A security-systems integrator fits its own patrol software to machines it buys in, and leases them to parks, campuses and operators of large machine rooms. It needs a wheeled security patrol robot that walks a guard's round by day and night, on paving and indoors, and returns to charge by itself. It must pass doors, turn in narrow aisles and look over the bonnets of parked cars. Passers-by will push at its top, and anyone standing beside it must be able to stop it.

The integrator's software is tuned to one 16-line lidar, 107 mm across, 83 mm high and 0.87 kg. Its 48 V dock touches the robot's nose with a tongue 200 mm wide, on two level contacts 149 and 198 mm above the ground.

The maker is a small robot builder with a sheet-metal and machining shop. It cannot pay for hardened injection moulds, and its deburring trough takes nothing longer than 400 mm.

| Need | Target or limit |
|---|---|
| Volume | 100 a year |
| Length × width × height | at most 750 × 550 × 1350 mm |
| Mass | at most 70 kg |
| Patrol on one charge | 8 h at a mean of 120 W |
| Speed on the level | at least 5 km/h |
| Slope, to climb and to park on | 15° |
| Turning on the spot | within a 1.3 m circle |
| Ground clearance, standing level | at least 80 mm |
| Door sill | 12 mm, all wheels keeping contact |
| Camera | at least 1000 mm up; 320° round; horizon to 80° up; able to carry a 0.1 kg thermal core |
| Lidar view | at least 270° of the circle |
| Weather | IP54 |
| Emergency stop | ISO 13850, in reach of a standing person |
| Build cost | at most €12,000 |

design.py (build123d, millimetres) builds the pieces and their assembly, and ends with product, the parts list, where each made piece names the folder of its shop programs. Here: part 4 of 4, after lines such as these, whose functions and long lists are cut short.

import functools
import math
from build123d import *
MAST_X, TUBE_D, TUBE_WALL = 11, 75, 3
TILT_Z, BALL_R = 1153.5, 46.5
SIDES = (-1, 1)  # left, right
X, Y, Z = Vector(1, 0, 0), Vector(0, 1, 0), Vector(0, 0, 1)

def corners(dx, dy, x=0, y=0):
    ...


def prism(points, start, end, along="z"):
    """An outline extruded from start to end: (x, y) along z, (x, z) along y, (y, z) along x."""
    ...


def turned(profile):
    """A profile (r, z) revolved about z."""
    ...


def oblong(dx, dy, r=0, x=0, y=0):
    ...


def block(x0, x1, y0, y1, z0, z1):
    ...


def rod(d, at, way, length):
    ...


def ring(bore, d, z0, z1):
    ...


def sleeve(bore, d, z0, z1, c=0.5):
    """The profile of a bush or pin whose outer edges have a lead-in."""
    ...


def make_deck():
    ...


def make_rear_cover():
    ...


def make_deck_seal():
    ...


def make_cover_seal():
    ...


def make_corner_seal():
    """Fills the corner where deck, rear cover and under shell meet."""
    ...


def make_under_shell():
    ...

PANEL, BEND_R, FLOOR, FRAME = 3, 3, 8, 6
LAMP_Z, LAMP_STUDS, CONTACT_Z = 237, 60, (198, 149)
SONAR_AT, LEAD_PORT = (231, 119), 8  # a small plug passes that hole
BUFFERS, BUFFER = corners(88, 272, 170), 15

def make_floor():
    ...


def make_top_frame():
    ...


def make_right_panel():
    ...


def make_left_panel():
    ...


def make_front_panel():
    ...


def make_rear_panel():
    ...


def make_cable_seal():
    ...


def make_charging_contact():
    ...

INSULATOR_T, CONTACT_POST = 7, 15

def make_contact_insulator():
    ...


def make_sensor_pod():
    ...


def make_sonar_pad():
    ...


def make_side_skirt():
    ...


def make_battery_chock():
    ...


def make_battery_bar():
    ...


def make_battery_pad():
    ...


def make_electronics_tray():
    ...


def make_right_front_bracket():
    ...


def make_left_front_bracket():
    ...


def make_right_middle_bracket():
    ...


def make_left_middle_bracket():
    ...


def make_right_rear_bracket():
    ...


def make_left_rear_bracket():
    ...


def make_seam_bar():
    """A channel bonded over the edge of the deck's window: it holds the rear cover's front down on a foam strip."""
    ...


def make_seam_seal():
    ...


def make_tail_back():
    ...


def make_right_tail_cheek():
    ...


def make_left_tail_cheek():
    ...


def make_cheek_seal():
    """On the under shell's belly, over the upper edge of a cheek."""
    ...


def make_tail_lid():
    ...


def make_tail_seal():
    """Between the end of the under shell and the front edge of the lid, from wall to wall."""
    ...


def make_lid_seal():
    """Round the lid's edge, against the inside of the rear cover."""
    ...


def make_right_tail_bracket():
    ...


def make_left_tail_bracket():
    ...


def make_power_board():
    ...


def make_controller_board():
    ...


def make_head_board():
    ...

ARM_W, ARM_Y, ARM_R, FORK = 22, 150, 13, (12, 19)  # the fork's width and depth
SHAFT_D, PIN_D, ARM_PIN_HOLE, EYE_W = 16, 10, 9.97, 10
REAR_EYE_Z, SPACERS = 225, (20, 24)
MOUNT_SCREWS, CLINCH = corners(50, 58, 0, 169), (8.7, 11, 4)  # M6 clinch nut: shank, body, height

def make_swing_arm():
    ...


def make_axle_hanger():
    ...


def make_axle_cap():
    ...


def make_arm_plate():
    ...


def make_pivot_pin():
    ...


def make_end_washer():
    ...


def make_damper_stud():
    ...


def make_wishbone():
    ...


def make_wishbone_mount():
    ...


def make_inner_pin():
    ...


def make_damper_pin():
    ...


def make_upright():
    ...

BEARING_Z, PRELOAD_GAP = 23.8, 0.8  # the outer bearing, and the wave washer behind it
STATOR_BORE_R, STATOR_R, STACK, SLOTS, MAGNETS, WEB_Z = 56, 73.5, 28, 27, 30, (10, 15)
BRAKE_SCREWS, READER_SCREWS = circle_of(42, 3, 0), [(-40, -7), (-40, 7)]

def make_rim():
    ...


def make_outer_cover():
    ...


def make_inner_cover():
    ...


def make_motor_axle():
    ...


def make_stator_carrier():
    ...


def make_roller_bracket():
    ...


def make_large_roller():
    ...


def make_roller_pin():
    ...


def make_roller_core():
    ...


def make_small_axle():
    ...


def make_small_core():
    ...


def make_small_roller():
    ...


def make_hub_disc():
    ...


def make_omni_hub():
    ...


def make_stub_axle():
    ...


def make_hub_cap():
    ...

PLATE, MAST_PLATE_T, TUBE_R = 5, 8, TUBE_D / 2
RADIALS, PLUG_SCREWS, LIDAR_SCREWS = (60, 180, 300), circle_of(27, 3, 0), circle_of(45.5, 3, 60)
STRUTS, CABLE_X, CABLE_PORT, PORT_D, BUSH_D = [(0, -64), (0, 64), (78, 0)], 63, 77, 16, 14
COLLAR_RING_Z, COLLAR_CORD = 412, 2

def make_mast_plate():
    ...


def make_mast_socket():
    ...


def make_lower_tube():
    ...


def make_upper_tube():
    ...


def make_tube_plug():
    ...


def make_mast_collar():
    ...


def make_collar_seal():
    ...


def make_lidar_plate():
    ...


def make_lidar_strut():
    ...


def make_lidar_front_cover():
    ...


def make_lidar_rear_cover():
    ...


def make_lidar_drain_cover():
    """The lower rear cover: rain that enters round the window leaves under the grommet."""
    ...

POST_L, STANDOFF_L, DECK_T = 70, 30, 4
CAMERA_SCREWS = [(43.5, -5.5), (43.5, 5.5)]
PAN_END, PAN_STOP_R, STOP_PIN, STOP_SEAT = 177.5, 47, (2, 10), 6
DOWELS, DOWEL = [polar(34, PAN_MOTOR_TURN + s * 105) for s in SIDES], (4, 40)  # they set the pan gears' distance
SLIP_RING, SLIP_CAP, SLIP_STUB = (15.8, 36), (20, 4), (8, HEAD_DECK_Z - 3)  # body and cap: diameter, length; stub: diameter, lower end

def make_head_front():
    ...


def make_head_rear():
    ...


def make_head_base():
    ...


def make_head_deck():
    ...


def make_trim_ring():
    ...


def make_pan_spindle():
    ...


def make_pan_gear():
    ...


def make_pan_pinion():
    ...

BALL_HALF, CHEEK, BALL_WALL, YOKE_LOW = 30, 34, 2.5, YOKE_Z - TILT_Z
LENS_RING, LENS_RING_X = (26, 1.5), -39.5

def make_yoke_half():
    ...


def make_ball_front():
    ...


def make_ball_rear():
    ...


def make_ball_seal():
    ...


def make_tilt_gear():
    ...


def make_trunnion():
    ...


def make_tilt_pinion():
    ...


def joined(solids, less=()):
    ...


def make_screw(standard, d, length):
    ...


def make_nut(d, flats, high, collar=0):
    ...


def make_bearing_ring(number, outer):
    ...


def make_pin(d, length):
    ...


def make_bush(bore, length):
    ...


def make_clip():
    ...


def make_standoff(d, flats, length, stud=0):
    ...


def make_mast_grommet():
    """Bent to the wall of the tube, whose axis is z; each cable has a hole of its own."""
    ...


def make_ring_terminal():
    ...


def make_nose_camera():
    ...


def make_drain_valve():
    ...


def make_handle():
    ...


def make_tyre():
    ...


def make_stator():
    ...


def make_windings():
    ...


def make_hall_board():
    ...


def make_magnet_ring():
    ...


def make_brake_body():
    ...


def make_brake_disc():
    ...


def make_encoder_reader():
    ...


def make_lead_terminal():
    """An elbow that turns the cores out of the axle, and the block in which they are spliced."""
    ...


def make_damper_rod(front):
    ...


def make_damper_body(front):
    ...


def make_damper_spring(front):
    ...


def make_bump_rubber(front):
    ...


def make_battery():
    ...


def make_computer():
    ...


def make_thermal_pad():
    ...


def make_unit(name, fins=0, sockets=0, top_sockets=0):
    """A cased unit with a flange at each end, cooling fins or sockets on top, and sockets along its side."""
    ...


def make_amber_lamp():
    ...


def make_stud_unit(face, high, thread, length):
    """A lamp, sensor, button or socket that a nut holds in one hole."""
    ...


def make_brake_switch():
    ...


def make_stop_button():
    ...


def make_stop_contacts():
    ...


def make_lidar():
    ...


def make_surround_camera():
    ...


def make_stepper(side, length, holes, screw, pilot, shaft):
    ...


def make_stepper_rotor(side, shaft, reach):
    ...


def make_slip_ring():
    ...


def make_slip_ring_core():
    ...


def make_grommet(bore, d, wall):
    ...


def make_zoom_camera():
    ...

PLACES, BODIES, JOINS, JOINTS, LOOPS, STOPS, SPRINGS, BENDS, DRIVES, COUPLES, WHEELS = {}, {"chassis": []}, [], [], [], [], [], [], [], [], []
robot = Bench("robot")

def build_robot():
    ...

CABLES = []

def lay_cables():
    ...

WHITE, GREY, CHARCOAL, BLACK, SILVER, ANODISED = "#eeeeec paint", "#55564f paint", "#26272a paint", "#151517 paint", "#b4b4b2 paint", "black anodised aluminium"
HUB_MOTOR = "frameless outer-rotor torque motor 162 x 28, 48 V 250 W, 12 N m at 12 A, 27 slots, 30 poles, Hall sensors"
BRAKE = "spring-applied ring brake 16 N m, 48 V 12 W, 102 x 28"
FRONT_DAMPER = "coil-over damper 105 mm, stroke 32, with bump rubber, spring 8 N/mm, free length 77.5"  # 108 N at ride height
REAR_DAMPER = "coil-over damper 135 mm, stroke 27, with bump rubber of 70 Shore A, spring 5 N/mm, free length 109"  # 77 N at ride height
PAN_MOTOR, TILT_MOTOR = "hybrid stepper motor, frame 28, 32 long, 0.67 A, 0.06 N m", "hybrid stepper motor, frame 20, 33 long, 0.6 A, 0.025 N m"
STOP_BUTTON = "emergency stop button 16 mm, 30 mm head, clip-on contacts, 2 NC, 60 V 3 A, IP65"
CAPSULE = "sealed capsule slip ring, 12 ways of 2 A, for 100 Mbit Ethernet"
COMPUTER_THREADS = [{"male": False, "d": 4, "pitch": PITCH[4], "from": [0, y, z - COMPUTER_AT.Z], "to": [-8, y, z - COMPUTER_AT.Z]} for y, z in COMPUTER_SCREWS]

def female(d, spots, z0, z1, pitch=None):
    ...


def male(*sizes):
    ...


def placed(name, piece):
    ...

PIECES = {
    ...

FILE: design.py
    "Outer cover": {"folder": "outer_cover", "material": "aluminium 6061-T6", "finish": SILVER},
    "Inner cover": {"folder": "inner_cover", "material": "aluminium 6061-T6", "finish": SILVER},
    "Wishbone mount": {"folder": "wishbone_mount", "material": "aluminium 6061-T6", "finish": ANODISED},
    "Wishbone": {"folder": "wishbone", "material": "aluminium 6061-T6", "finish": ANODISED},
    "Upright": {"folder": "upright", "material": "aluminium 6061-T6", "finish": ANODISED},
    "Inner pin": {"folder": "inner_pin", "material": "stainless steel 420", "finish": "stainless steel"},
    "Damper pin": {"folder": "damper_pin", "material": "stainless steel 420", "finish": "stainless steel"},
    "Roller pin": {"folder": "roller_pin", "material": "stainless steel 420", "finish": "stainless steel"},
    "Small axle": {"folder": "small_axle", "material": "stainless steel 420", "finish": "stainless steel"},
    "Roller bracket": {"folder": "roller_bracket", "material": "stainless steel 304", "finish": "stainless steel"},
    "Small roller": {"folder": "small_roller", "material": "rubber NR", "finish": "black rubber"},
    "Small core": {"folder": "small_core", "material": "PA6", "finish": "black plastic"},
    "Large roller": {"folder": "large_roller", "material": "rubber NR", "finish": "black rubber"},
    "Roller core": {"folder": "roller_core", "material": "PA6", "finish": "black plastic"},
    "Omni hub": {"folder": "omni_hub", "material": "aluminium 6061-T6", "finish": "aluminium"},
    "Hub disc": {"folder": "hub_disc", "material": "aluminium 5052-H32", "finish": CHARCOAL},
    "Stub axle": {"folder": "stub_axle", "material": "steel C45", "finish": "zinc steel"},
    "Hub cap": {"folder": "hub_cap", "material": "PA12", "finish": BLACK},
    "Battery chock": {"folder": "battery_chock", "material": "aluminium 5052-H32", "finish": "aluminium"},
    "Battery bar": {"folder": "battery_bar", "material": "aluminium 5052-H32", "finish": "aluminium"},
    "Battery pad": {"folder": "battery_pad", "material": "rubber EPDM", "finish": "black rubber"},
    "Power board": {"folder": "power_board", "material": "FR4", "finish": "green"},
    "Controller board": {"folder": "controller_board", "material": "FR4", "finish": "green"},
    "Head board": {"folder": "head_board", "material": "FR4", "finish": "green"},

    "Mast plate": {"folder": "mast_plate", "material": "aluminium 5052-H32", "finish": "aluminium"},
    "Mast socket": {"folder": "mast_socket", "material": "aluminium 6061-T6", "finish": "aluminium"},
    "Lower tube": {"folder": "lower_tube", "material": "aluminium 6061-T6", "finish": WHITE},
    "Upper tube": {"folder": "upper_tube", "material": "aluminium 6061-T6", "finish": WHITE},
    "Tail back": {"folder": "tail_back", "material": "aluminium 5052-H32", "finish": GREY},
    "Left tail cheek": {"folder": "left_tail_cheek", "material": "aluminium 5052-H32", "finish": GREY},
    "Right tail cheek": {"folder": "right_tail_cheek", "material": "aluminium 5052-H32", "finish": GREY},
    "Tail lid": {"folder": "tail_lid", "material": "aluminium 5052-H32", "finish": GREY},
    "Under shell": {"folder": "under_shell", "material": "ABS", "finish": GREY},
    "Deck": {"folder": "deck", "material": "ABS", "finish": WHITE},
    "Rear cover": {"folder": "rear_cover", "material": "ABS", "finish": WHITE},
    "Left front bracket": {"folder": "left_front_bracket", "material": "PA12", "finish": "grey plastic"},
    "Left middle bracket": {"folder": "left_middle_bracket", "material": "PA12", "finish": "grey plastic"},
    "Left rear bracket": {"folder": "left_rear_bracket", "material": "PA12", "finish": "grey plastic"},
    "Left tail bracket": {"folder": "left_tail_bracket", "material": "PA12", "finish": "grey plastic"},
    "Right front bracket": {"folder": "right_front_bracket", "material": "PA12", "finish": "grey plastic"},
    "Right middle bracket": {"folder": "right_middle_bracket", "material": "PA12", "finish": "grey plastic"},
    "Right rear bracket": {"folder": "right_rear_bracket", "material": "PA12", "finish": "grey plastic"},
    "Right tail bracket": {"folder": "right_tail_bracket", "material": "PA12", "finish": "grey plastic"},
    "Seam bar": {"folder": "seam_bar", "material": "PA12", "finish": "grey plastic"},
    "Electronics tray": {"folder": "electronics_tray", "material": "aluminium 5052-H32", "finish": "aluminium"},
    "Mast collar": {"folder": "mast_collar", "material": "PA12", "finish": WHITE},
    "Tube plug": {"folder": "tube_plug", "material": "aluminium 6061-T6", "finish": "aluminium"},
    "Lidar plate": {"folder": "lidar_plate", "material": "alloy steel 42CrMo4", "finish": "zinc steel"},
    "Lidar strut": {"folder": "lidar_strut", "material": "steel C45", "finish": BLACK},
    "Lidar front cover": {"folder": "lidar_front_cover", "material": "PA12", "finish": WHITE},
    "Lidar rear cover": {"folder": "lidar_rear_cover", "material": "PA12", "finish": WHITE},
    "Lidar drain cover": {"folder": "lidar_drain_cover", "material": "PA12", "finish": WHITE},
    "Head front": {"folder": "head_front", "material": "PA12", "finish": GREY},
    "Head rear": {"folder": "head_rear", "material": "PA12", "finish": GREY},
    "Head base": {"folder": "head_base", "material": "aluminium 5052-H32", "finish": "aluminium"},
    "Head deck": {"folder": "head_deck", "material": "aluminium 5052-H32", "finish": "aluminium"},
    "Trim ring": {"folder": "trim_ring", "material": "aluminium 6061-T6", "finish": "aluminium"},
    "Pan spindle": {"folder": "pan_spindle", "material": "aluminium 6061-T6", "finish": "aluminium"},
    "Pan gear": {"folder": "pan_gear", "material": "aluminium 6061-T6", "finish": ANODISED},
    "Pan pinion": {"folder": "pan_pinion", "material": "brass C360", "finish": "brass"},
    "Yoke half": {"folder": "yoke_half", "material": "PA12", "finish": BLACK},
    "Ball front": {"folder": "ball_front", "material": "PA12", "finish": BLACK},
    "Ball rear": {"folder": "ball_rear", "material": "PA12", "finish": BLACK},
    "Tilt gear": {"folder": "tilt_gear", "material": "brass C360", "finish": "brass"},
    "Trunnion": {"folder": "trunnion", "material": "brass C360", "finish": "brass"},
    "Tilt pinion": {"folder": "tilt_pinion", "material": "brass C360", "finish": "brass"},
    "Clinch nut M6": {"bought": "CLINCH M6"},
    "Thin nut M10": {"bought": "ISO4035 M10x1"},
    "Nut M4": {"bought": "ISO4032 M4"},
    "Lock nut M6": {"bought": "ISO7040 M6"},
    "Insert M4": {"bought": "INSERT M4x6"},
    "Short insert M4": {"bought": "INSERT M4x4"},
    "Insert M3": {"bought": "INSERT M3x5"},
    "Battery stud": {"bought": "ROD M6x170"},
    "Home magnet": {"bought": "MAGNET 4x2"},
    "Pin 10x22": {"bought": "ISO2338 10x22", "finish": "stainless steel"},
    "Pin 10x90": {"bought": "ISO2338 10x90", "finish": "stainless steel"},
    "Pin 4x40": {"bought": "ISO2338 4x40", "finish": "stainless steel"},
    "Stop pin": {"bought": "hardened dowel pin 2 m6 x 10, stainless C1", "material": "stainless steel 420", "finish": "stainless steel", "grams": 0.25},
    "Roller clip": {"bought": "DIN6799 4", "finish": "stainless steel"},
    "Washer M4": {"bought": "ISO7089 M4"},
    "Spring washer M3": {"bought": "DIN137 M3", "finish": "stainless steel"},
    "Motor washer": {"bought": "spacer sleeve 2.7 x 5 x 1.5", "material": "brass", "finish": "brass", "grams": 0.2},
    "Vent plug": {"bought": "vent plug 5.4 x 3 with a waterproof membrane", "material": "PC", "finish": "black plastic", "grams": 0.1},
    "Drain valve": {"bought": "membrane drain valve for an 8 mm hole", "material": "PA6", "finish": "black plastic", "grams": 0.5},
    "Handle": {"bought": "bow handle, 117 between its M6 holes, 1000 N", "material": "PA6", "finish": "black plastic", "grams": 55},
    "Collar O-ring": {"bought": "ORING 75x2"},
    "Lens O-ring": {"bought": "ORING 26x1.5"},
    "Deck seal": {"bought": "self-adhesive closed-cell EPDM foam tape, 3 wide and 1.2 thick, cut for the deck", "material": "foam", "finish": "black rubber", "grams": 0.6},
    "Cover seal": {"bought": "self-adhesive closed-cell EPDM foam tape, 3 wide and 1.2 thick, cut for the cover", "material": "foam", "finish": "black rubber", "grams": 0.6},
    "Collar seal": {"bought": "self-adhesive closed-cell EPDM foam tape, 3 wide and 1.2 thick, cut for the collar", "material": "foam", "finish": "black rubber", "grams": 0.2},
    "Lid seal": {"bought": "self-adhesive closed-cell EPDM foam tape, 16 wide and 2 thick", "material": "foam", "finish": "black rubber", "grams": 2},
    "Corner seal": {"bought": "self-adhesive closed-cell EPDM foam block, 14 wide", "material": "foam", "finish": "black rubber", "grams": 0.3},
    "Cheek seal": {"bought": "self-adhesive closed-cell EPDM foam tape, 9 wide and 1.2 thick", "material": "foam", "finish": "black rubber", "grams": 0.2},
    "Tail seal": {"bought": "self-adhesive closed-cell EPDM foam strip, 15 wide and 6 thick, cut for the cover", "material": "foam", "finish": "black rubber", "grams": 3},
    "Seam seal": {"bought": "self-adhesive closed-cell EPDM foam strip, 6.5 wide and 3 thick", "material": "foam", "finish": "black rubber", "grams": 0.6},
    "Ball seal": {"bought": "self-adhesive closed-cell foam tape, 2.3 wide and 0.5 thick, cut for the ball", "material": "foam", "finish": "black rubber", "grams": 0.03},
    "Bearing 6004 inner ring": {"bought": "BEARING 6004"},
    "Bearing 6004 outer ring": {"bought": "BEARING 6004"},
    "Bearing 6203 inner ring": {"bought": "BEARING 6203"},
    "Bearing 6203 outer ring": {"bought": "BEARING 6203"},
    "Bearing 6003 inner ring": {"bought": "BEARING 6003"},
    "Bearing 6003 outer ring": {"bought": "BEARING 6003"},
    "Bearing 6805 inner ring": {"bought": "BEARING 6805"},
    "Bearing 6805 outer ring": {"bought": "BEARING 6805"},
    "Bearing 688 inner ring": {"bought": "BEARING 688"},
    "Bearing 688 outer ring": {"bought": "BEARING 688"},
    "Panel nut M16": {"bought": "panel nut M16 x 1", "material": "brass", "finish": "nickel", "grams": 3, "threads": female(16, [(0, 0)], 0, 3, 1)},
    "Sonar": {"bought": "ultrasonic sensor 12 V 0.2 W, self-triggering, open-collector echo, M10 stud, IP67", "material": "aluminium", "finish": "aluminium", "grams": 15, "threads": male(10, [(0, 0)], 0, -18, 1)},
    "White lamp": {"bought": "white LED lamp 12 V 1.5 W, M10 stud, IP67", "material": "aluminium", "finish": "#ffffff plastic", "grams": 14, "threads": male(10, [(0, 0)], 0, -16, 1)},
    "Amber lamp": {"bought": "amber LED bar lamp 12 V 2 W, 184 x 30, IP67", "material": "PC", "finish": "#ffb52e plastic", "grams": 55, "threads": male(4, [(s * LAMP_STUDS, 0) for s in SIDES], 0, -10)},
    "Power button": {"bought": "latching push switch 16 mm, 60 V 5 A, with battery level ring, IP65", "material": "stainless steel", "finish": "stainless steel", "grams": 18, "threads": male(16, [(0, 0)], 0, -28, 1)},
    "Brake switch": {"bought": "keylock switch 16 mm, withdrawable at rest only, 1 NO and 1 NC, 60 V 5 A, IP65", "material": "stainless steel", "finish": "stainless steel", "grams": 18, "threads": male(16, [(0, 0)], 0, -28, 1)},
    "Charging socket": {"bought": "circular socket GX16, 2 female poles, 60 V 10 A, with cap", "material": "zinc", "finish": "nickel", "grams": 16, "threads": male(16, [(0, 0)], 0, -16, 1)},
    "Service socket": {"bought": "circular data socket GX16, 8 poles, with cap", "material": "zinc", "finish": "nickel", "grams": 16, "threads": male(16, [(0, 0)], 0, -16, 1)},
    "Stop button": {"bought": STOP_BUTTON, "material": "PA6", "finish": "red plastic", "grams": 11, "threads": male(16, [(0, 0)], 0, -9.5, 1)},
    "Stop button nut": {"bought": STOP_BUTTON, "material": "PA6", "finish": "black plastic", "grams": 0.5, "threads": female(16, [(0, 0)], 0, 4, 1)},
    "Stop contacts": {"bought": STOP_BUTTON, "material": "PA6", "finish": "black plastic", "grams": 5.5},
    "Ring terminal": {"bought": "right-angle crimp ring terminal M3, 1.5 mm2", "material": "copper", "finish": "tin", "grams": 1},
    "Contact post": {"bought": "brass pillar M3, 15 high, stud 4", "material": "brass", "finish": "brass", "grams": 3, "threads": male(3, [(0, 0)], 0, -4) + female(3, [(0, 0)], CONTACT_POST, CONTACT_POST - 10)},
    "Nose camera": {"bought": "docking camera module 5 V 0.5 W, sealed", "material": "PC", "finish": "black plastic", "grams": 6},
    "Arm bush": {"bought": "flanged plain bush 16 x 18 x 9, flange 24, plastic", "material": "acetal (POM)", "finish": "dark grey plastic", "grams": 1},
    "Fork bush": {"bought": "flanged plain bush 10 x 12 x 6, flange 18, plastic", "material": "acetal (POM)", "finish": "dark grey plastic", "grams": 0.5},
    "Wishbone bush": {"bought": "flanged plain bush 10 x 12 x 10, flange 18, plastic", "material": "acetal (POM)", "finish": "dark grey plastic", "grams": 0.7},
    "Front damper body": {"bought": FRONT_DAMPER, "material": "steel", "finish": "chrome", "grams": 65},
    "Front damper rod": {"bought": FRONT_DAMPER, "material": "steel", "finish": "blackened steel", "grams": 50},
    "Front damper spring": {"bought": FRONT_DAMPER, "material": "spring steel", "finish": "black paint", "grams": 42},
    "Bump rubber": {"bought": FRONT_DAMPER, "material": "rubber NR", "finish": "black rubber", "grams": 2.5},
    "Rear damper body": {"bought": REAR_DAMPER, "material": "steel", "finish": "chrome", "grams": 115},
    "Rear damper rod": {"bought": REAR_DAMPER, "material": "steel", "finish": "blackened steel", "grams": 60},
    "Rear damper spring": {"bought": REAR_DAMPER, "material": "spring steel", "finish": "black paint", "grams": 52},
    "Rear bump rubber": {"bought": REAR_DAMPER, "material": "rubber NR", "finish": "black rubber", "grams": 5},
    "Key": {"bought": "round-ended shaft key, 5 square, 12 long", "material": "steel C45", "finish": "steel", "grams": 2},
    "Stator": {"bought": HUB_MOTOR, "material": "electrical steel", "finish": "steel", "grams": 950},
    "Windings": {"bought": HUB_MOTOR, "material": "copper", "finish": "copper", "grams": 600},
    "Hall board": {"bought": HUB_MOTOR, "material": "FR4", "finish": "green", "grams": 4},
    "Magnet ring": {"bought": HUB_MOTOR, "material": "steel with neodymium magnets", "finish": "nickel", "grams": 740},
    "Lead terminal": {"bought": "potted right-angle lead junction, 3 poles of 32 A and 11 of 2 A", "material": "PA6", "finish": "white plastic", "grams": 7},
    "Brake body": {"bought": BRAKE, "material": "mild steel S235", "finish": "zinc steel", "grams": 980, "threads": female(4, BRAKE_SCREWS, WEB_Z[0], WEB_Z[0] - 9)},
    "Brake disc": {"bought": BRAKE, "material": "steel with linings", "finish": "dark grey paint", "grams": 80},
    "Encoder reader": {"bought": "magnetic encoder reader 5 V, 1024 lines", "material": "zinc", "finish": "zinc", "grams": 12},
    "Encoder ring": {"bought": "magnetic encoder ring 63 x 50 x 6", "material": "ferrite on steel", "finish": "black plastic", "grams": 40},
    "Shaft seal": {"bought": "rotary shaft seal 20 x 35 x 7, type A, nbr", "material": "rubber NBR", "finish": "black rubber", "grams": 7},
    "Wave washer": {"bought": "wave washer 17 x 22, free height 1.6, 60 N at 0.8", "material": "spring steel", "finish": "steel", "grams": 0.4},
    "Mast grommet": {"bought": "slit five-cable sealing grommet for a 16 mm hole, 3 mm wall", "material": "rubber EPDM", "finish": "black rubber", "grams": 1.3},
    "Deck grommet": {"bought": "slit rubber grommet for a 16 mm hole, 4 mm wall", "material": "rubber EPDM", "finish": "black rubber", "grams": 1.5},
    "Lead grommet": {"bought": "slit rubber grommet for an 8 mm hole, 4 mm wall", "material": "rubber EPDM", "finish": "black rubber", "grams": 0.3},
    "Nose grommet": {"bought": "slit rubber grommet for an 8 mm hole, 3 mm wall", "material": "rubber EPDM", "finish": "black rubber", "grams": 0.3},
    "Cable bush": {"bought": "PTFE cable bush 3.2 x 4.5 x 13", "material": "PTFE", "finish": "white plastic", "grams": 0.2},
    "Harness bush": {"bought": "slit nylon cable bush for a 14 mm hole", "material": "PA6", "finish": "black plastic", "grams": 0.3},
    "Washer M10": {"bought": "ISO7089 M10"},
    "Bearing spacer": {"bought": "spacer sleeve 17 x 22 x 10", "material": "steel", "finish": "steel", "grams": 12},
    "Long spacer": {"bought": "spacer sleeve 10 x 15 x 24", "material": "aluminium", "finish": "aluminium", "grams": 6},
    "Short spacer": {"bought": "spacer sleeve 10 x 15 x 20", "material": "aluminium", "finish": "aluminium", "grams": 5},
    "Clamp collar": {"bought": "clamp collar 10 x 22 x 9, slit, with its screw", "material": "stainless steel", "finish": "stainless steel", "grams": 20},
    "Motor driver": {"bought": "brushless servo driver 48 V, 15 A, 30 A peak, CAN, safe torque off", "material": "aluminium", "finish": "black paint", "grams": 290},
    "Converter": {"bought": "DC-DC converter 48 V to 12 V 10 A, short-circuit proof", "material": "aluminium", "finish": "aluminium", "grams": 280},
    "Contactor": {"bought": "DC contactor 60 V 50 A, 12 V coil", "material": "PBT-GF30", "finish": "black plastic", "grams": 190},
    "Computer": {"bought": "fanless computer, cooled through its base, eight-core ARM, 64 GB, 12 V 30 W", "material": "aluminium", "finish": "dark grey paint", "grams": 1250, "threads": COMPUTER_THREADS},
    "Thermal pad": {"bought": "self-adhesive thermal pad 120 x 100 x 1, 3 W/mK", "material": "silicone", "finish": "grey rubber", "grams": 24},
    "Router": {"bought": "4G and Wi-Fi router with aerials, 12 V 5 W", "material": "aluminium", "finish": "dark grey paint", "grams": 220},
    "Ethernet switch": {"bought": "Ethernet switch 12 V 3 W, four ports, one powered", "material": "steel", "finish": "blue paint", "grams": 180},
    "Attitude sensor": {"bought": "nine-axis attitude sensor 5 V", "material": "aluminium", "finish": "red paint", "grams": 35},
    "Battery": {"bought": "lithium iron phosphate battery 48 V 20 Ah, with protection board, thermistor and two handles", "material": "cells in a steel case", "finish": "blue paint", "grams": 9000},
    "Board standoff": {"bought": "brass board pillar M3, 10 high, stud 6", "material": "brass", "finish": "brass", "grams": 2, "threads": male(3, [(0, 0)], 0, -6) + female(3, [(0, 0)], 10, 2)},
    "Ring standoff": {"bought": "brass pillar M4, 30 high, stud 6", "material": "brass", "finish": "brass", "grams": 10, "threads": male(4, [(0, 0)], 0, -6) + female(4, [(0, 0)], STANDOFF_L, STANDOFF_L - 10)},
    "Head post": {"bought": "brass pillar M5, 70 high, tapped at both ends", "material": "brass", "finish": "brass", "grams": 30, "threads": female(5, [(0, 0)], 0, 10) + female(5, [(0, 0)], POST_L, POST_L - 10)},
    "Rubber buffer": {"bought": "rubber buffer mount 15 x 15 M4, stud 10 mm and tapped hole", "material": "rubber on steel", "finish": "black rubber", "grams": 8, "threads": male(4, [(0, 0)], 0, -10) + female(4, [(0, 0)], BUFFER, BUFFER - 5)},
    "Lidar": {"bought": "16-line lidar 12 V 9 W, 107 x 83, IP67", "material": "aluminium and PC", "finish": "#0b1030 plastic", "grams": 870, "threads": female(4, LIDAR_SCREWS, 0, 8)},
    "Surround camera": {"bought": "fisheye camera module 1080p, 5 V 1 W", "material": "aluminium and glass", "finish": "black plastic", "grams": 25, "threads": female(3, CAMERA_SCREWS, 0, -7)},
    "Zoom camera": {"bought": "network zoom camera block 1080p, 12 V 2 W, sealed lens", "material": "PC and glass", "finish": "black plastic", "grams": 70},
    "Pan motor": {"bought": PAN_MOTOR, "material": "steel", "finish": "blackened steel", "grams": 95, "threads": female(2.5, corners(23, 23), 0, -3)},
    "Pan motor shaft": {"bought": PAN_MOTOR, "material": "steel", "finish": "steel", "grams": 15},
    "Tilt motor": {"bought": TILT_MOTOR, "material": "steel", "finish": "blackened steel", "grams": 72, "threads": female(2, corners(16, 16), 0, -3)},
    "Tilt motor shaft": {"bought": TILT_MOTOR, "material": "steel", "finish": "steel", "grams": 8},
    "Home switch": {"bought": "Hall switch module 5 V", "material": "FR4", "finish": "black plastic", "grams": 1},
    "Slip ring": {"bought": CAPSULE, "material": "PC", "finish": "black plastic", "grams": 9},
    "Slip ring core": {"bought": CAPSULE, "material": "PC", "finish": "black plastic", "grams": 5},
    "Microphone": {"bought": "electret microphone 5.4 mm with membrane", "material": "aluminium", "finish": "aluminium", "grams": 0.5},
    "Speaker": {"bought": "waterproof speaker 32 mm, 8 ohm 3 W", "material": "steel", "finish": "black plastic", "grams": 16},
    "Tyre": {"bought": "solid rubber tyre 254 x 56 for a 186 mm rim", "material": "rubber NR", "finish": "black rubber", "grams": 1350},
    "Button screw M3x6": {"bought": "ISO7380 M3x6", "finish": "stainless steel"},
    "Button screw M4x10": {"bought": "ISO7380 M4x10", "finish": "stainless steel"},
    "Button screw M4x12": {"bought": "ISO7380 M4x12", "finish": "stainless steel"},
    "Button screw M5x12": {"bought": "ISO7380 M5x12", "finish": "stainless steel"},
    "Cap screw M2x5": {"bought": "ISO4762 M2x5", "finish": "stainless steel"},
    "Cap screw M2.5x8": {"bought": "ISO4762 M2.5x8", "finish": "stainless steel"},
    "Cap screw M3x10": {"bought": "ISO4762 M3x10", "finish": "stainless steel"},
    "Cap screw M3x12": {"bought": "ISO4762 M3x12", "finish": "stainless steel"},
    "Cap screw M3x8": {"bought": "ISO4762 M3x8", "finish": "stainless steel"},
    "Cap screw M4x10": {"bought": "ISO4762 M4x10", "finish": "stainless steel"},
    "Cap screw M4x20": {"bought": "ISO4762 M4x20", "finish": "stainless steel"},
    "Cap screw M4x8": {"bought": "ISO4762 M4x8", "finish": "stainless steel"},
    "Cap screw M5x16": {"bought": "ISO4762 M5x16", "finish": "stainless steel"},
    "Cap screw M6x16": {"bought": "ISO4762 M6x16", "finish": "stainless steel"},
    "Cap screw M6x20": {"bought": "ISO4762 M6x20", "finish": "stainless steel"},
    "Cap screw M8x20": {"bought": "ISO4762 M8x20", "finish": "stainless steel"},
    "Flush screw M3x10": {"bought": "ISO10642 M3x10", "finish": "stainless steel"},
    "Flush screw M4x12": {"bought": "ISO10642 M4x12", "finish": "stainless steel"},
    "Flush screw M5x12": {"bought": "ISO10642 M5x12", "finish": "stainless steel"},
    "Flush screw M5x16": {"bought": "ISO10642 M5x16", "finish": "stainless steel"},
    "Set screw M4x4": {"bought": "ISO4026 M4x4", "finish": "stainless steel"},
    "Set screw M4x6": {"bought": "ISO4026 M4x6", "finish": "stainless steel"},
    "Tapping screw 2.9x13": {"bought": "TAPPING 2.9x13", "finish": "stainless steel"},
    "Tapping screw 2.9x9.5": {"bought": "TAPPING 2.9x9.5", "finish": "stainless steel"},
}

if __name__ == "__main__":
    build_robot()
    lay_cables()
    assembly = Compound(children=[
        *placed("Floor", make_floor()),  # Floor
        *placed("Left panel", make_left_panel()),  # Left panel
        *placed("Right panel", make_right_panel()),  # Right panel
        *placed("Front panel", make_front_panel()),  # Front panel
        *placed("Rear panel", make_rear_panel()),  # Rear panel
        *placed("Top frame", make_top_frame()),  # Top frame
        *placed("Cable seal", make_cable_seal()),  # Cable seal
        *placed("Sonar pad", make_sonar_pad()),  # Sonar pad
        *placed("Side skirt", make_side_skirt()),  # Side skirt
        *placed("Contact insulator", make_contact_insulator()),  # Contact insulator
        *placed("Charging contact", make_charging_contact()),  # Charging contact
        *placed("Sensor pod", make_sensor_pod()),  # Sensor pod
        *placed("Arm plate", make_arm_plate()),  # Arm plate
        *placed("Pivot pin", make_pivot_pin()),  # Pivot pin
        *placed("Damper stud", make_damper_stud()),  # Damper stud
        *placed("Swing arm", make_swing_arm()),  # Swing arm
        *placed("Axle hanger", make_axle_hanger()),  # Axle hanger
        *placed("End washer", make_end_washer()),  # End washer
        *placed("Axle cap", make_axle_cap()),  # Axle cap
        *placed("Motor axle", make_motor_axle()),  # Motor axle
        *placed("Stator carrier", make_stator_carrier()),  # Stator carrier
        *placed("Rim", make_rim()),  # Rim
        *placed("Outer cover", make_outer_cover()),  # Outer cover
        *placed("Inner cover", make_inner_cover()),  # Inner cover
        *placed("Wishbone mount", make_wishbone_mount()),  # Wishbone mount
        *placed("Wishbone", make_wishbone()),  # Wishbone
        *placed("Upright", make_upright()),  # Upright
        *placed("Inner pin", make_inner_pin()),  # Inner pin
        *placed("Damper pin", make_damper_pin()),  # Damper pin
        *placed("Roller pin", make_roller_pin()),  # Roller pin
        *placed("Small axle", make_small_axle()),  # Small axle
        *placed("Roller bracket", make_roller_bracket()),  # Roller bracket
        *placed("Small roller", make_small_roller()),  # Small roller
        *placed("Small core", make_small_core()),  # Small core
        *placed("Large roller", make_large_roller()),  # Large roller
        *placed("Roller core", make_roller_core()),  # Roller core
        *placed("Omni hub", make_omni_hub()),  # Omni hub
        *placed("Hub disc", make_hub_disc()),  # Hub disc
        *placed("Stub axle", make_stub_axle()),  # Stub axle
        *placed("Hub cap", make_hub_cap()),  # Hub cap
        *placed("Battery chock", make_battery_chock()),  # Battery chock
        *placed("Battery bar", make_battery_bar()),  # Battery bar
        *placed("Battery pad", make_battery_pad()),  # Battery pad
        *placed("Power board", make_power_board()),  # Power board
        *placed("Controller board", make_controller_board()),  # Controller board
        *placed("Head board", make_head_board()),  # Head board
        *placed("Mast plate", make_mast_plate()),  # Mast plate
        *placed("Mast socket", make_mast_socket()),  # Mast socket
        *placed("Lower tube", make_lower_tube()),  # Lower tube
        *placed("Upper tube", make_upper_tube()),  # Upper tube
        *placed("Tail back", make_tail_back()),  # Tail back
        *placed("Left tail cheek", make_left_tail_cheek()),  # Left tail cheek
        *placed("Right tail cheek", make_right_tail_cheek()),  # Right tail cheek
        *placed("Tail lid", make_tail_lid()),  # Tail lid
        *placed("Under shell", make_under_shell()),  # Under shell
        *placed("Deck", make_deck()),  # Deck
        *placed("Rear cover", make_rear_cover()),  # Rear cover
        *placed("Left front bracket", make_left_front_bracket()),  # Left front bracket
        *placed("Left middle bracket", make_left_middle_bracket()),  # Left middle bracket
        *placed("Left rear bracket", make_left_rear_bracket()),  # Left rear bracket
        *placed("Left tail bracket", make_left_tail_bracket()),  # Left tail bracket
        *placed("Right front bracket", make_right_front_bracket()),  # Right front bracket
        *placed("Right middle bracket", make_right_middle_bracket()),  # Right middle bracket
        *placed("Right rear bracket", make_right_rear_bracket()),  # Right rear bracket
        *placed("Right tail bracket", make_right_tail_bracket()),  # Right tail bracket
        *placed("Seam bar", make_seam_bar()),  # Seam bar
        *placed("Electronics tray", make_electronics_tray()),  # Electronics tray
        *placed("Mast collar", make_mast_collar()),  # Mast collar
        *placed("Tube plug", make_tube_plug()),  # Tube plug
        *placed("Lidar plate", make_lidar_plate()),  # Lidar plate
        *placed("Lidar strut", make_lidar_strut()),  # Lidar strut
        *placed("Lidar front cover", make_lidar_front_cover()),  # Lidar front cover
        *placed("Lidar rear cover", make_lidar_rear_cover()),  # Lidar rear cover
        *placed("Lidar drain cover", make_lidar_drain_cover()),  # Lidar drain cover
        *placed("Head front", make_head_front()),  # Head front
        *placed("Head rear", make_head_rear()),  # Head rear
        *placed("Head base", make_head_base()),  # Head base
        *placed("Head deck", make_head_deck()),  # Head deck
        *placed("Trim ring", make_trim_ring()),  # Trim ring
        *placed("Pan spindle", make_pan_spindle()),  # Pan spindle
        *placed("Pan gear", make_pan_gear()),  # Pan gear
        *placed("Pan pinion", make_pan_pinion()),  # Pan pinion
        *placed("Yoke half", make_yoke_half()),  # Yoke half
        *placed("Ball front", make_ball_front()),  # Ball front
        *placed("Ball rear", make_ball_rear()),  # Ball rear
        *placed("Tilt gear", make_tilt_gear()),  # Tilt gear
        *placed("Trunnion", make_trunnion()),  # Trunnion
        *placed("Tilt pinion", make_tilt_pinion()),  # Tilt pinion
        *placed("Clinch nut M6", joined([ring(6, CLINCH[0], -0.9, 0), ring(6, CLINCH[1], 0, CLINCH[2])])),  # Clinch nut M6
        *placed("Thin nut M10", make_nut(10, 16, 5)),  # Thin nut M10
        *placed("Nut M4", make_nut(4, 7, 3.2)),  # Nut M4
        *placed("Lock nut M6", make_nut(6, 10, 5.2, 1.8)),  # Lock nut M6
        *placed("Insert M4", ring(4, 5, -6, 0)),  # Insert M4
        *placed("Short insert M4", ring(4, 5, -4, 0)),  # Short insert M4
        *placed("Insert M3", ring(3, 4, -5, 0)),  # Insert M3
        *placed("Battery stud", rod(6, (0, 0, 0), -Z, 170)),  # Battery stud
        *placed("Home magnet", rod(4, (0, 0, 0), Z, 2)),  # Home magnet
        *placed("Pin 10x22", make_pin(PIN_D, ARM_W)),  # Pin 10x22
        *placed("Pin 10x90", make_pin(10, 90)),  # Pin 10x90
        *placed("Pin 4x40", make_pin(*DOWEL)),  # Pin 4x40
        *placed("Stop pin", make_pin(*STOP_PIN)),  # Stop pin
        *placed("Roller clip", make_clip()),  # Roller clip
        *placed("Washer M4", ring(4.3, 9, 0, 0.8)),  # Washer M4
        *placed("Spring washer M3", ring(3.2, 7, 0, 0.5)),  # Spring washer M3
        *placed("Motor washer", ring(2.7, 5, 0, 1.5)),  # Motor washer
        *placed("Vent plug", rod(5.4, (0, 0, 0), Z, 3)),  # Vent plug
        *placed("Drain valve", make_drain_valve()),  # Drain valve
        *placed("Handle", make_handle()),  # Handle
        *placed("Collar O-ring", Solid.make_torus((TUBE_D + COLLAR_CORD) / 2, COLLAR_CORD / 2)),  # Collar O-ring
        *placed("Lens O-ring", Solid.make_torus(sum(LENS_RING) / 2, LENS_RING[1] / 2)),  # Lens O-ring
        *placed("Deck seal", make_deck_seal()),  # Deck seal
        *placed("Cover seal", make_cover_seal()),  # Cover seal
        *placed("Collar seal", make_collar_seal()),  # Collar seal
        *placed("Lid seal", make_lid_seal()),  # Lid seal
        *placed("Corner seal", make_corner_seal()),  # Corner seal
        *placed("Cheek seal", make_cheek_seal()),  # Cheek seal
        *placed("Tail seal", make_tail_seal()),  # Tail seal
        *placed("Seam seal", make_seam_seal()),  # Seam seal
        *placed("Ball seal", make_ball_seal()),  # Ball seal
        *placed("Bearing 6004 inner ring", make_bearing_ring("6004", False)),  # Bearing 6004 inner ring
        *placed("Bearing 6004 outer ring", make_bearing_ring("6004", True)),  # Bearing 6004 outer ring
        *placed("Bearing 6203 inner ring", make_bearing_ring("6203", False)),  # Bearing 6203 inner ring
        *placed("Bearing 6203 outer ring", make_bearing_ring("6203", True)),  # Bearing 6203 outer ring
        *placed("Bearing 6003 inner ring", make_bearing_ring("6003", False)),  # Bearing 6003 inner ring
        *placed("Bearing 6003 outer ring", make_bearing_ring("6003", True)),  # Bearing 6003 outer ring
        *placed("Bearing 6805 inner ring", make_bearing_ring("6805", False)),  # Bearing 6805 inner ring
        *placed("Bearing 6805 outer ring", make_bearing_ring("6805", True)),  # Bearing 6805 outer ring
        *placed("Bearing 688 inner ring", make_bearing_ring("688", False)),  # Bearing 688 inner ring
        *placed("Bearing 688 outer ring", make_bearing_ring("688", True)),  # Bearing 688 outer ring
        *placed("Panel nut M16", make_nut(16, 19, 3)),  # Panel nut M16
        *placed("Sonar", make_stud_unit(17, 4, 10, 18)),  # Sonar
        *placed("White lamp", make_stud_unit(19, 2, 10, 16)),  # White lamp
        *placed("Amber lamp", make_amber_lamp()),  # Amber lamp
        *placed("Power button", make_stud_unit(19, 2, 16, 28)),  # Power button
        *placed("Brake switch", make_brake_switch()),  # Brake switch
        *placed("Charging socket", make_stud_unit(21, 7, 16, 16)),  # Charging socket
        *placed("Service socket", make_stud_unit(21, 7, 16, 16)),  # Service socket
        *placed("Stop button", make_stop_button()),  # Stop button
        *placed("Stop button nut", ring(16, 20, 0, 4)),  # Stop button nut
        *placed("Stop contacts", make_stop_contacts()),  # Stop contacts
        *placed("Ring terminal", make_ring_terminal()),  # Ring terminal
        *placed("Contact post", make_standoff(3, 5.5, CONTACT_POST, 4)),  # Contact post
        *placed("Nose camera", make_nose_camera()),  # Nose camera
        *placed("Arm bush", make_bush(SHAFT_D, 9)),  # Arm bush
        *placed("Fork bush", make_bush(PIN_D, 6)),  # Fork bush
        *placed("Wishbone bush", make_bush(PIN_D, 10)),  # Wishbone bush
        *placed("Front damper body", make_damper_body(True)),  # Front damper body
        *placed("Front damper rod", make_damper_rod(True)),  # Front damper rod
        *placed("Front damper spring", make_damper_spring(True)),  # Front damper spring
        *placed("Bump rubber", make_bump_rubber(True)),  # Bump rubber
        *placed("Rear damper body", make_damper_body(False)),  # Rear damper body
        *placed("Rear damper rod", make_damper_rod(False)),  # Rear damper rod
        *placed("Rear damper spring", make_damper_spring(False)),  # Rear damper spring
        *placed("Rear bump rubber", make_bump_rubber(False)),  # Rear bump rubber
        *placed("Key", prism(oblong(5, 12, 2.5), 0, 5, "y")),  # Key
        *placed("Stator", make_stator()),  # Stator
        *placed("Windings", make_windings()),  # Windings
        *placed("Hall board", make_hall_board()),  # Hall board
        *placed("Magnet ring", make_magnet_ring()),  # Magnet ring
        *placed("Lead terminal", make_lead_terminal()),  # Lead terminal
        *placed("Brake body", make_brake_body()),  # Brake body
        *placed("Brake disc", make_brake_disc()),  # Brake disc
        *placed("Encoder reader", make_encoder_reader()),  # Encoder reader
        *placed("Encoder ring", ring(50.1, 63, 20, 26)),  # Encoder ring
        *placed("Shaft seal", joined(ring(20, 35, 0, 7), [ring(24, 32, 2, 7)])),  # Shaft seal
        *placed("Wave washer", ring(17.2, 22, 0, PRELOAD_GAP)),  # Wave washer
        *placed("Mast grommet", make_mast_grommet()),  # Mast grommet
        *placed("Deck grommet", make_grommet(SLIP_STUB[0] - 0.05, PORT_D, DECK_T)),  # Deck grommet
        *placed("Lead grommet", make_grommet(5, LEAD_PORT, DECK_T)),  # Lead grommet
        *placed("Nose grommet", make_grommet(3, LEAD_PORT, PANEL)),  # Nose grommet
        *placed("Cable bush", ring(3.2, 4.55, 21, CHEEK)),  # Cable bush
        *placed("Harness bush", joined([ring(12, BUSH_D + 0.05, 0, PLATE), ring(12, BUSH_D + 2, -1, 0)])),  # Harness bush
        *placed("Washer M10", ring(10.5, 20, 0, 2)),  # Washer M10
        *placed("Bearing spacer", ring(17.1, 22, -5, 5)),  # Bearing spacer
        *placed("Long spacer", ring(10.2, 15, 0, SPACERS[1])),  # Long spacer
        *placed("Short spacer", ring(10.2, 15, 0, SPACERS[0])),  # Short spacer
        *placed("Clamp collar", joined(turned(sleeve(10, 22, 0, 9)), [block(0, 12, -0.5, 0.5, 0, 9)])),  # Clamp collar
        *placed("Motor driver", make_unit("Motor driver", top_sockets=4)),  # Motor driver
        *placed("Converter", make_unit("Converter", 10)),  # Converter
        *placed("Contactor", make_unit("Contactor")),  # Contactor
        *placed("Computer", make_computer()),  # Computer
        *placed("Thermal pad", make_thermal_pad()),  # Thermal pad
        *placed("Router", make_unit("Router", 0, 3)),  # Router
        *placed("Ethernet switch", make_unit("Ethernet switch", 0, 5)),  # Ethernet switch
        *placed("Attitude sensor", make_unit("Attitude sensor")),  # Attitude sensor
        *placed("Battery", make_battery()),  # Battery
        *placed("Board standoff", make_standoff(3, 5.5, 10, 6)),  # Board standoff
        *placed("Ring standoff", make_standoff(4, 7, STANDOFF_L, 6)),  # Ring standoff
        *placed("Head post", make_standoff(5, 8, POST_L)),  # Head post
        *placed("Rubber buffer", joined([rod(BUFFER, (0, 0, 0), Z, BUFFER), rod(4, (0, 0, 0), -Z, 10)], [rod(4, (0, 0, BUFFER), -Z, 5)])),  # Rubber buffer
        *placed("Lidar", make_lidar()),  # Lidar
        *placed("Surround camera", make_surround_camera()),  # Surround camera
        *placed("Zoom camera", make_zoom_camera()),  # Zoom camera
        *placed("Pan motor", make_stepper(28, 32, 23, 2.5, 22, 5)),  # Pan motor
        *placed("Pan motor shaft", make_stepper_rotor(28, 5, 20)),  # Pan motor shaft
        *placed("Tilt motor", make_stepper(20, 33, 16, 2, 15, 4)),  # Tilt motor
        *placed("Tilt motor shaft", make_stepper_rotor(20, 4, 11)),  # Tilt motor shaft
        *placed("Home switch", block(-4, 4, -5, 5, 0, 4)),  # Home switch
        *placed("Slip ring", make_slip_ring()),  # Slip ring
        *placed("Slip ring core", make_slip_ring_core()),  # Slip ring core
        *placed("Microphone", rod(5.4, (0, 0, 0), Z, 5.5)),  # Microphone
        *placed("Speaker", turned([(0, 2), (5, 2), (14, 0), (16, 0), (16, 2), (9, 5), (9, 9), (0, 9)])),  # Speaker
        *placed("Tyre", make_tyre()),  # Tyre
        *placed("Button screw M3x6", make_screw("ISO7380", 3, 6)),  # Button screw M3x6
        *placed("Button screw M4x10", make_screw("ISO7380", 4, 10)),  # Button screw M4x10
        *placed("Button screw M4x12", make_screw("ISO7380", 4, 12)),  # Button screw M4x12
        *placed("Button screw M5x12", make_screw("ISO7380", 5, 12)),  # Button screw M5x12
        *placed("Cap screw M2x5", make_screw("ISO4762", 2, 5)),  # Cap screw M2x5
        *placed("Cap screw M2.5x8", make_screw("ISO4762", 2.5, 8)),  # Cap screw M2.5x8
        *placed("Cap screw M3x10", make_screw("ISO4762", 3, 10)),  # Cap screw M3x10
        *placed("Cap screw M3x12", make_screw("ISO4762", 3, 12)),  # Cap screw M3x12
        *placed("Cap screw M3x8", make_screw("ISO4762", 3, 8)),  # Cap screw M3x8
        *placed("Cap screw M4x10", make_screw("ISO4762", 4, 10)),  # Cap screw M4x10
        *placed("Cap screw M4x20", make_screw("ISO4762", 4, 20)),  # Cap screw M4x20
        *placed("Cap screw M4x8", make_screw("ISO4762", 4, 8)),  # Cap screw M4x8
        *placed("Cap screw M5x16", make_screw("ISO4762", 5, 16)),  # Cap screw M5x16
        *placed("Cap screw M6x16", make_screw("ISO4762", 6, 16)),  # Cap screw M6x16
        *placed("Cap screw M6x20", make_screw("ISO4762", 6, 20)),  # Cap screw M6x20
        *placed("Cap screw M8x20", make_screw("ISO4762", 8, 20)),  # Cap screw M8x20
        *placed("Flush screw M3x10", make_screw("ISO10642", 3, 10)),  # Flush screw M3x10
        *placed("Flush screw M4x12", make_screw("ISO10642", 4, 12)),  # Flush screw M4x12
        *placed("Flush screw M5x12", make_screw("ISO10642", 5, 12)),  # Flush screw M5x12
        *placed("Flush screw M5x16", make_screw("ISO10642", 5, 16)),  # Flush screw M5x16
        *placed("Set screw M4x4", make_screw("ISO4026", 4, 4)),  # Set screw M4x4
        *placed("Set screw M4x6", make_screw("ISO4026", 4, 6)),  # Set screw M4x6
        *placed("Tapping screw 2.9x13", make_screw("TAPPING", 2.9, 13)),  # Tapping screw 2.9x13
        *placed("Tapping screw 2.9x9.5", make_screw("TAPPING", 2.9, 9.5)),  # Tapping screw 2.9x9.5
    ])
    product = {
        "name": "Wheeled security patrol robot",
        "yearly": 100,
        "pieces": PIECES, "bodies": BODIES, "joins": JOINS, "joints": JOINTS, "loops": LOOPS, "stops": STOPS, "springs": SPRINGS, "bends": BENDS,
        "couples": COUPLES, "drives": DRIVES, "cables": CABLES, "order": robot.steps,
        "rolls": {"along": [-1, 0, 0], "wheels": WHEELS},
        "tools": [{"on": "Zoom camera-1", "at": [MAST_X - 43, 0, TILT_Z], "payload_kg": 0.1}],  # an optional thermal core
        "spec": {"size": [680, 480, 1200], "grams": 60000, "volts": 48, "watts": 120, "ip": 54, "run_hours": 8},
        "show": [{"light": True, "seconds": 0.3},
                 {"move": {"roll": 500, "pan": 120, "tilt": 60}, "seconds": 2.5},
                 {"move": {"left swing arm": 11, "right lower wishbone": 8, "pan": -60, "tilt": -10}, "seconds": 3},
                 {"move": {"roll": 0, "left swing arm": 0, "right lower wishbone": 0, "pan": 0, "tilt": 0}, "seconds": 1.5}],
    }
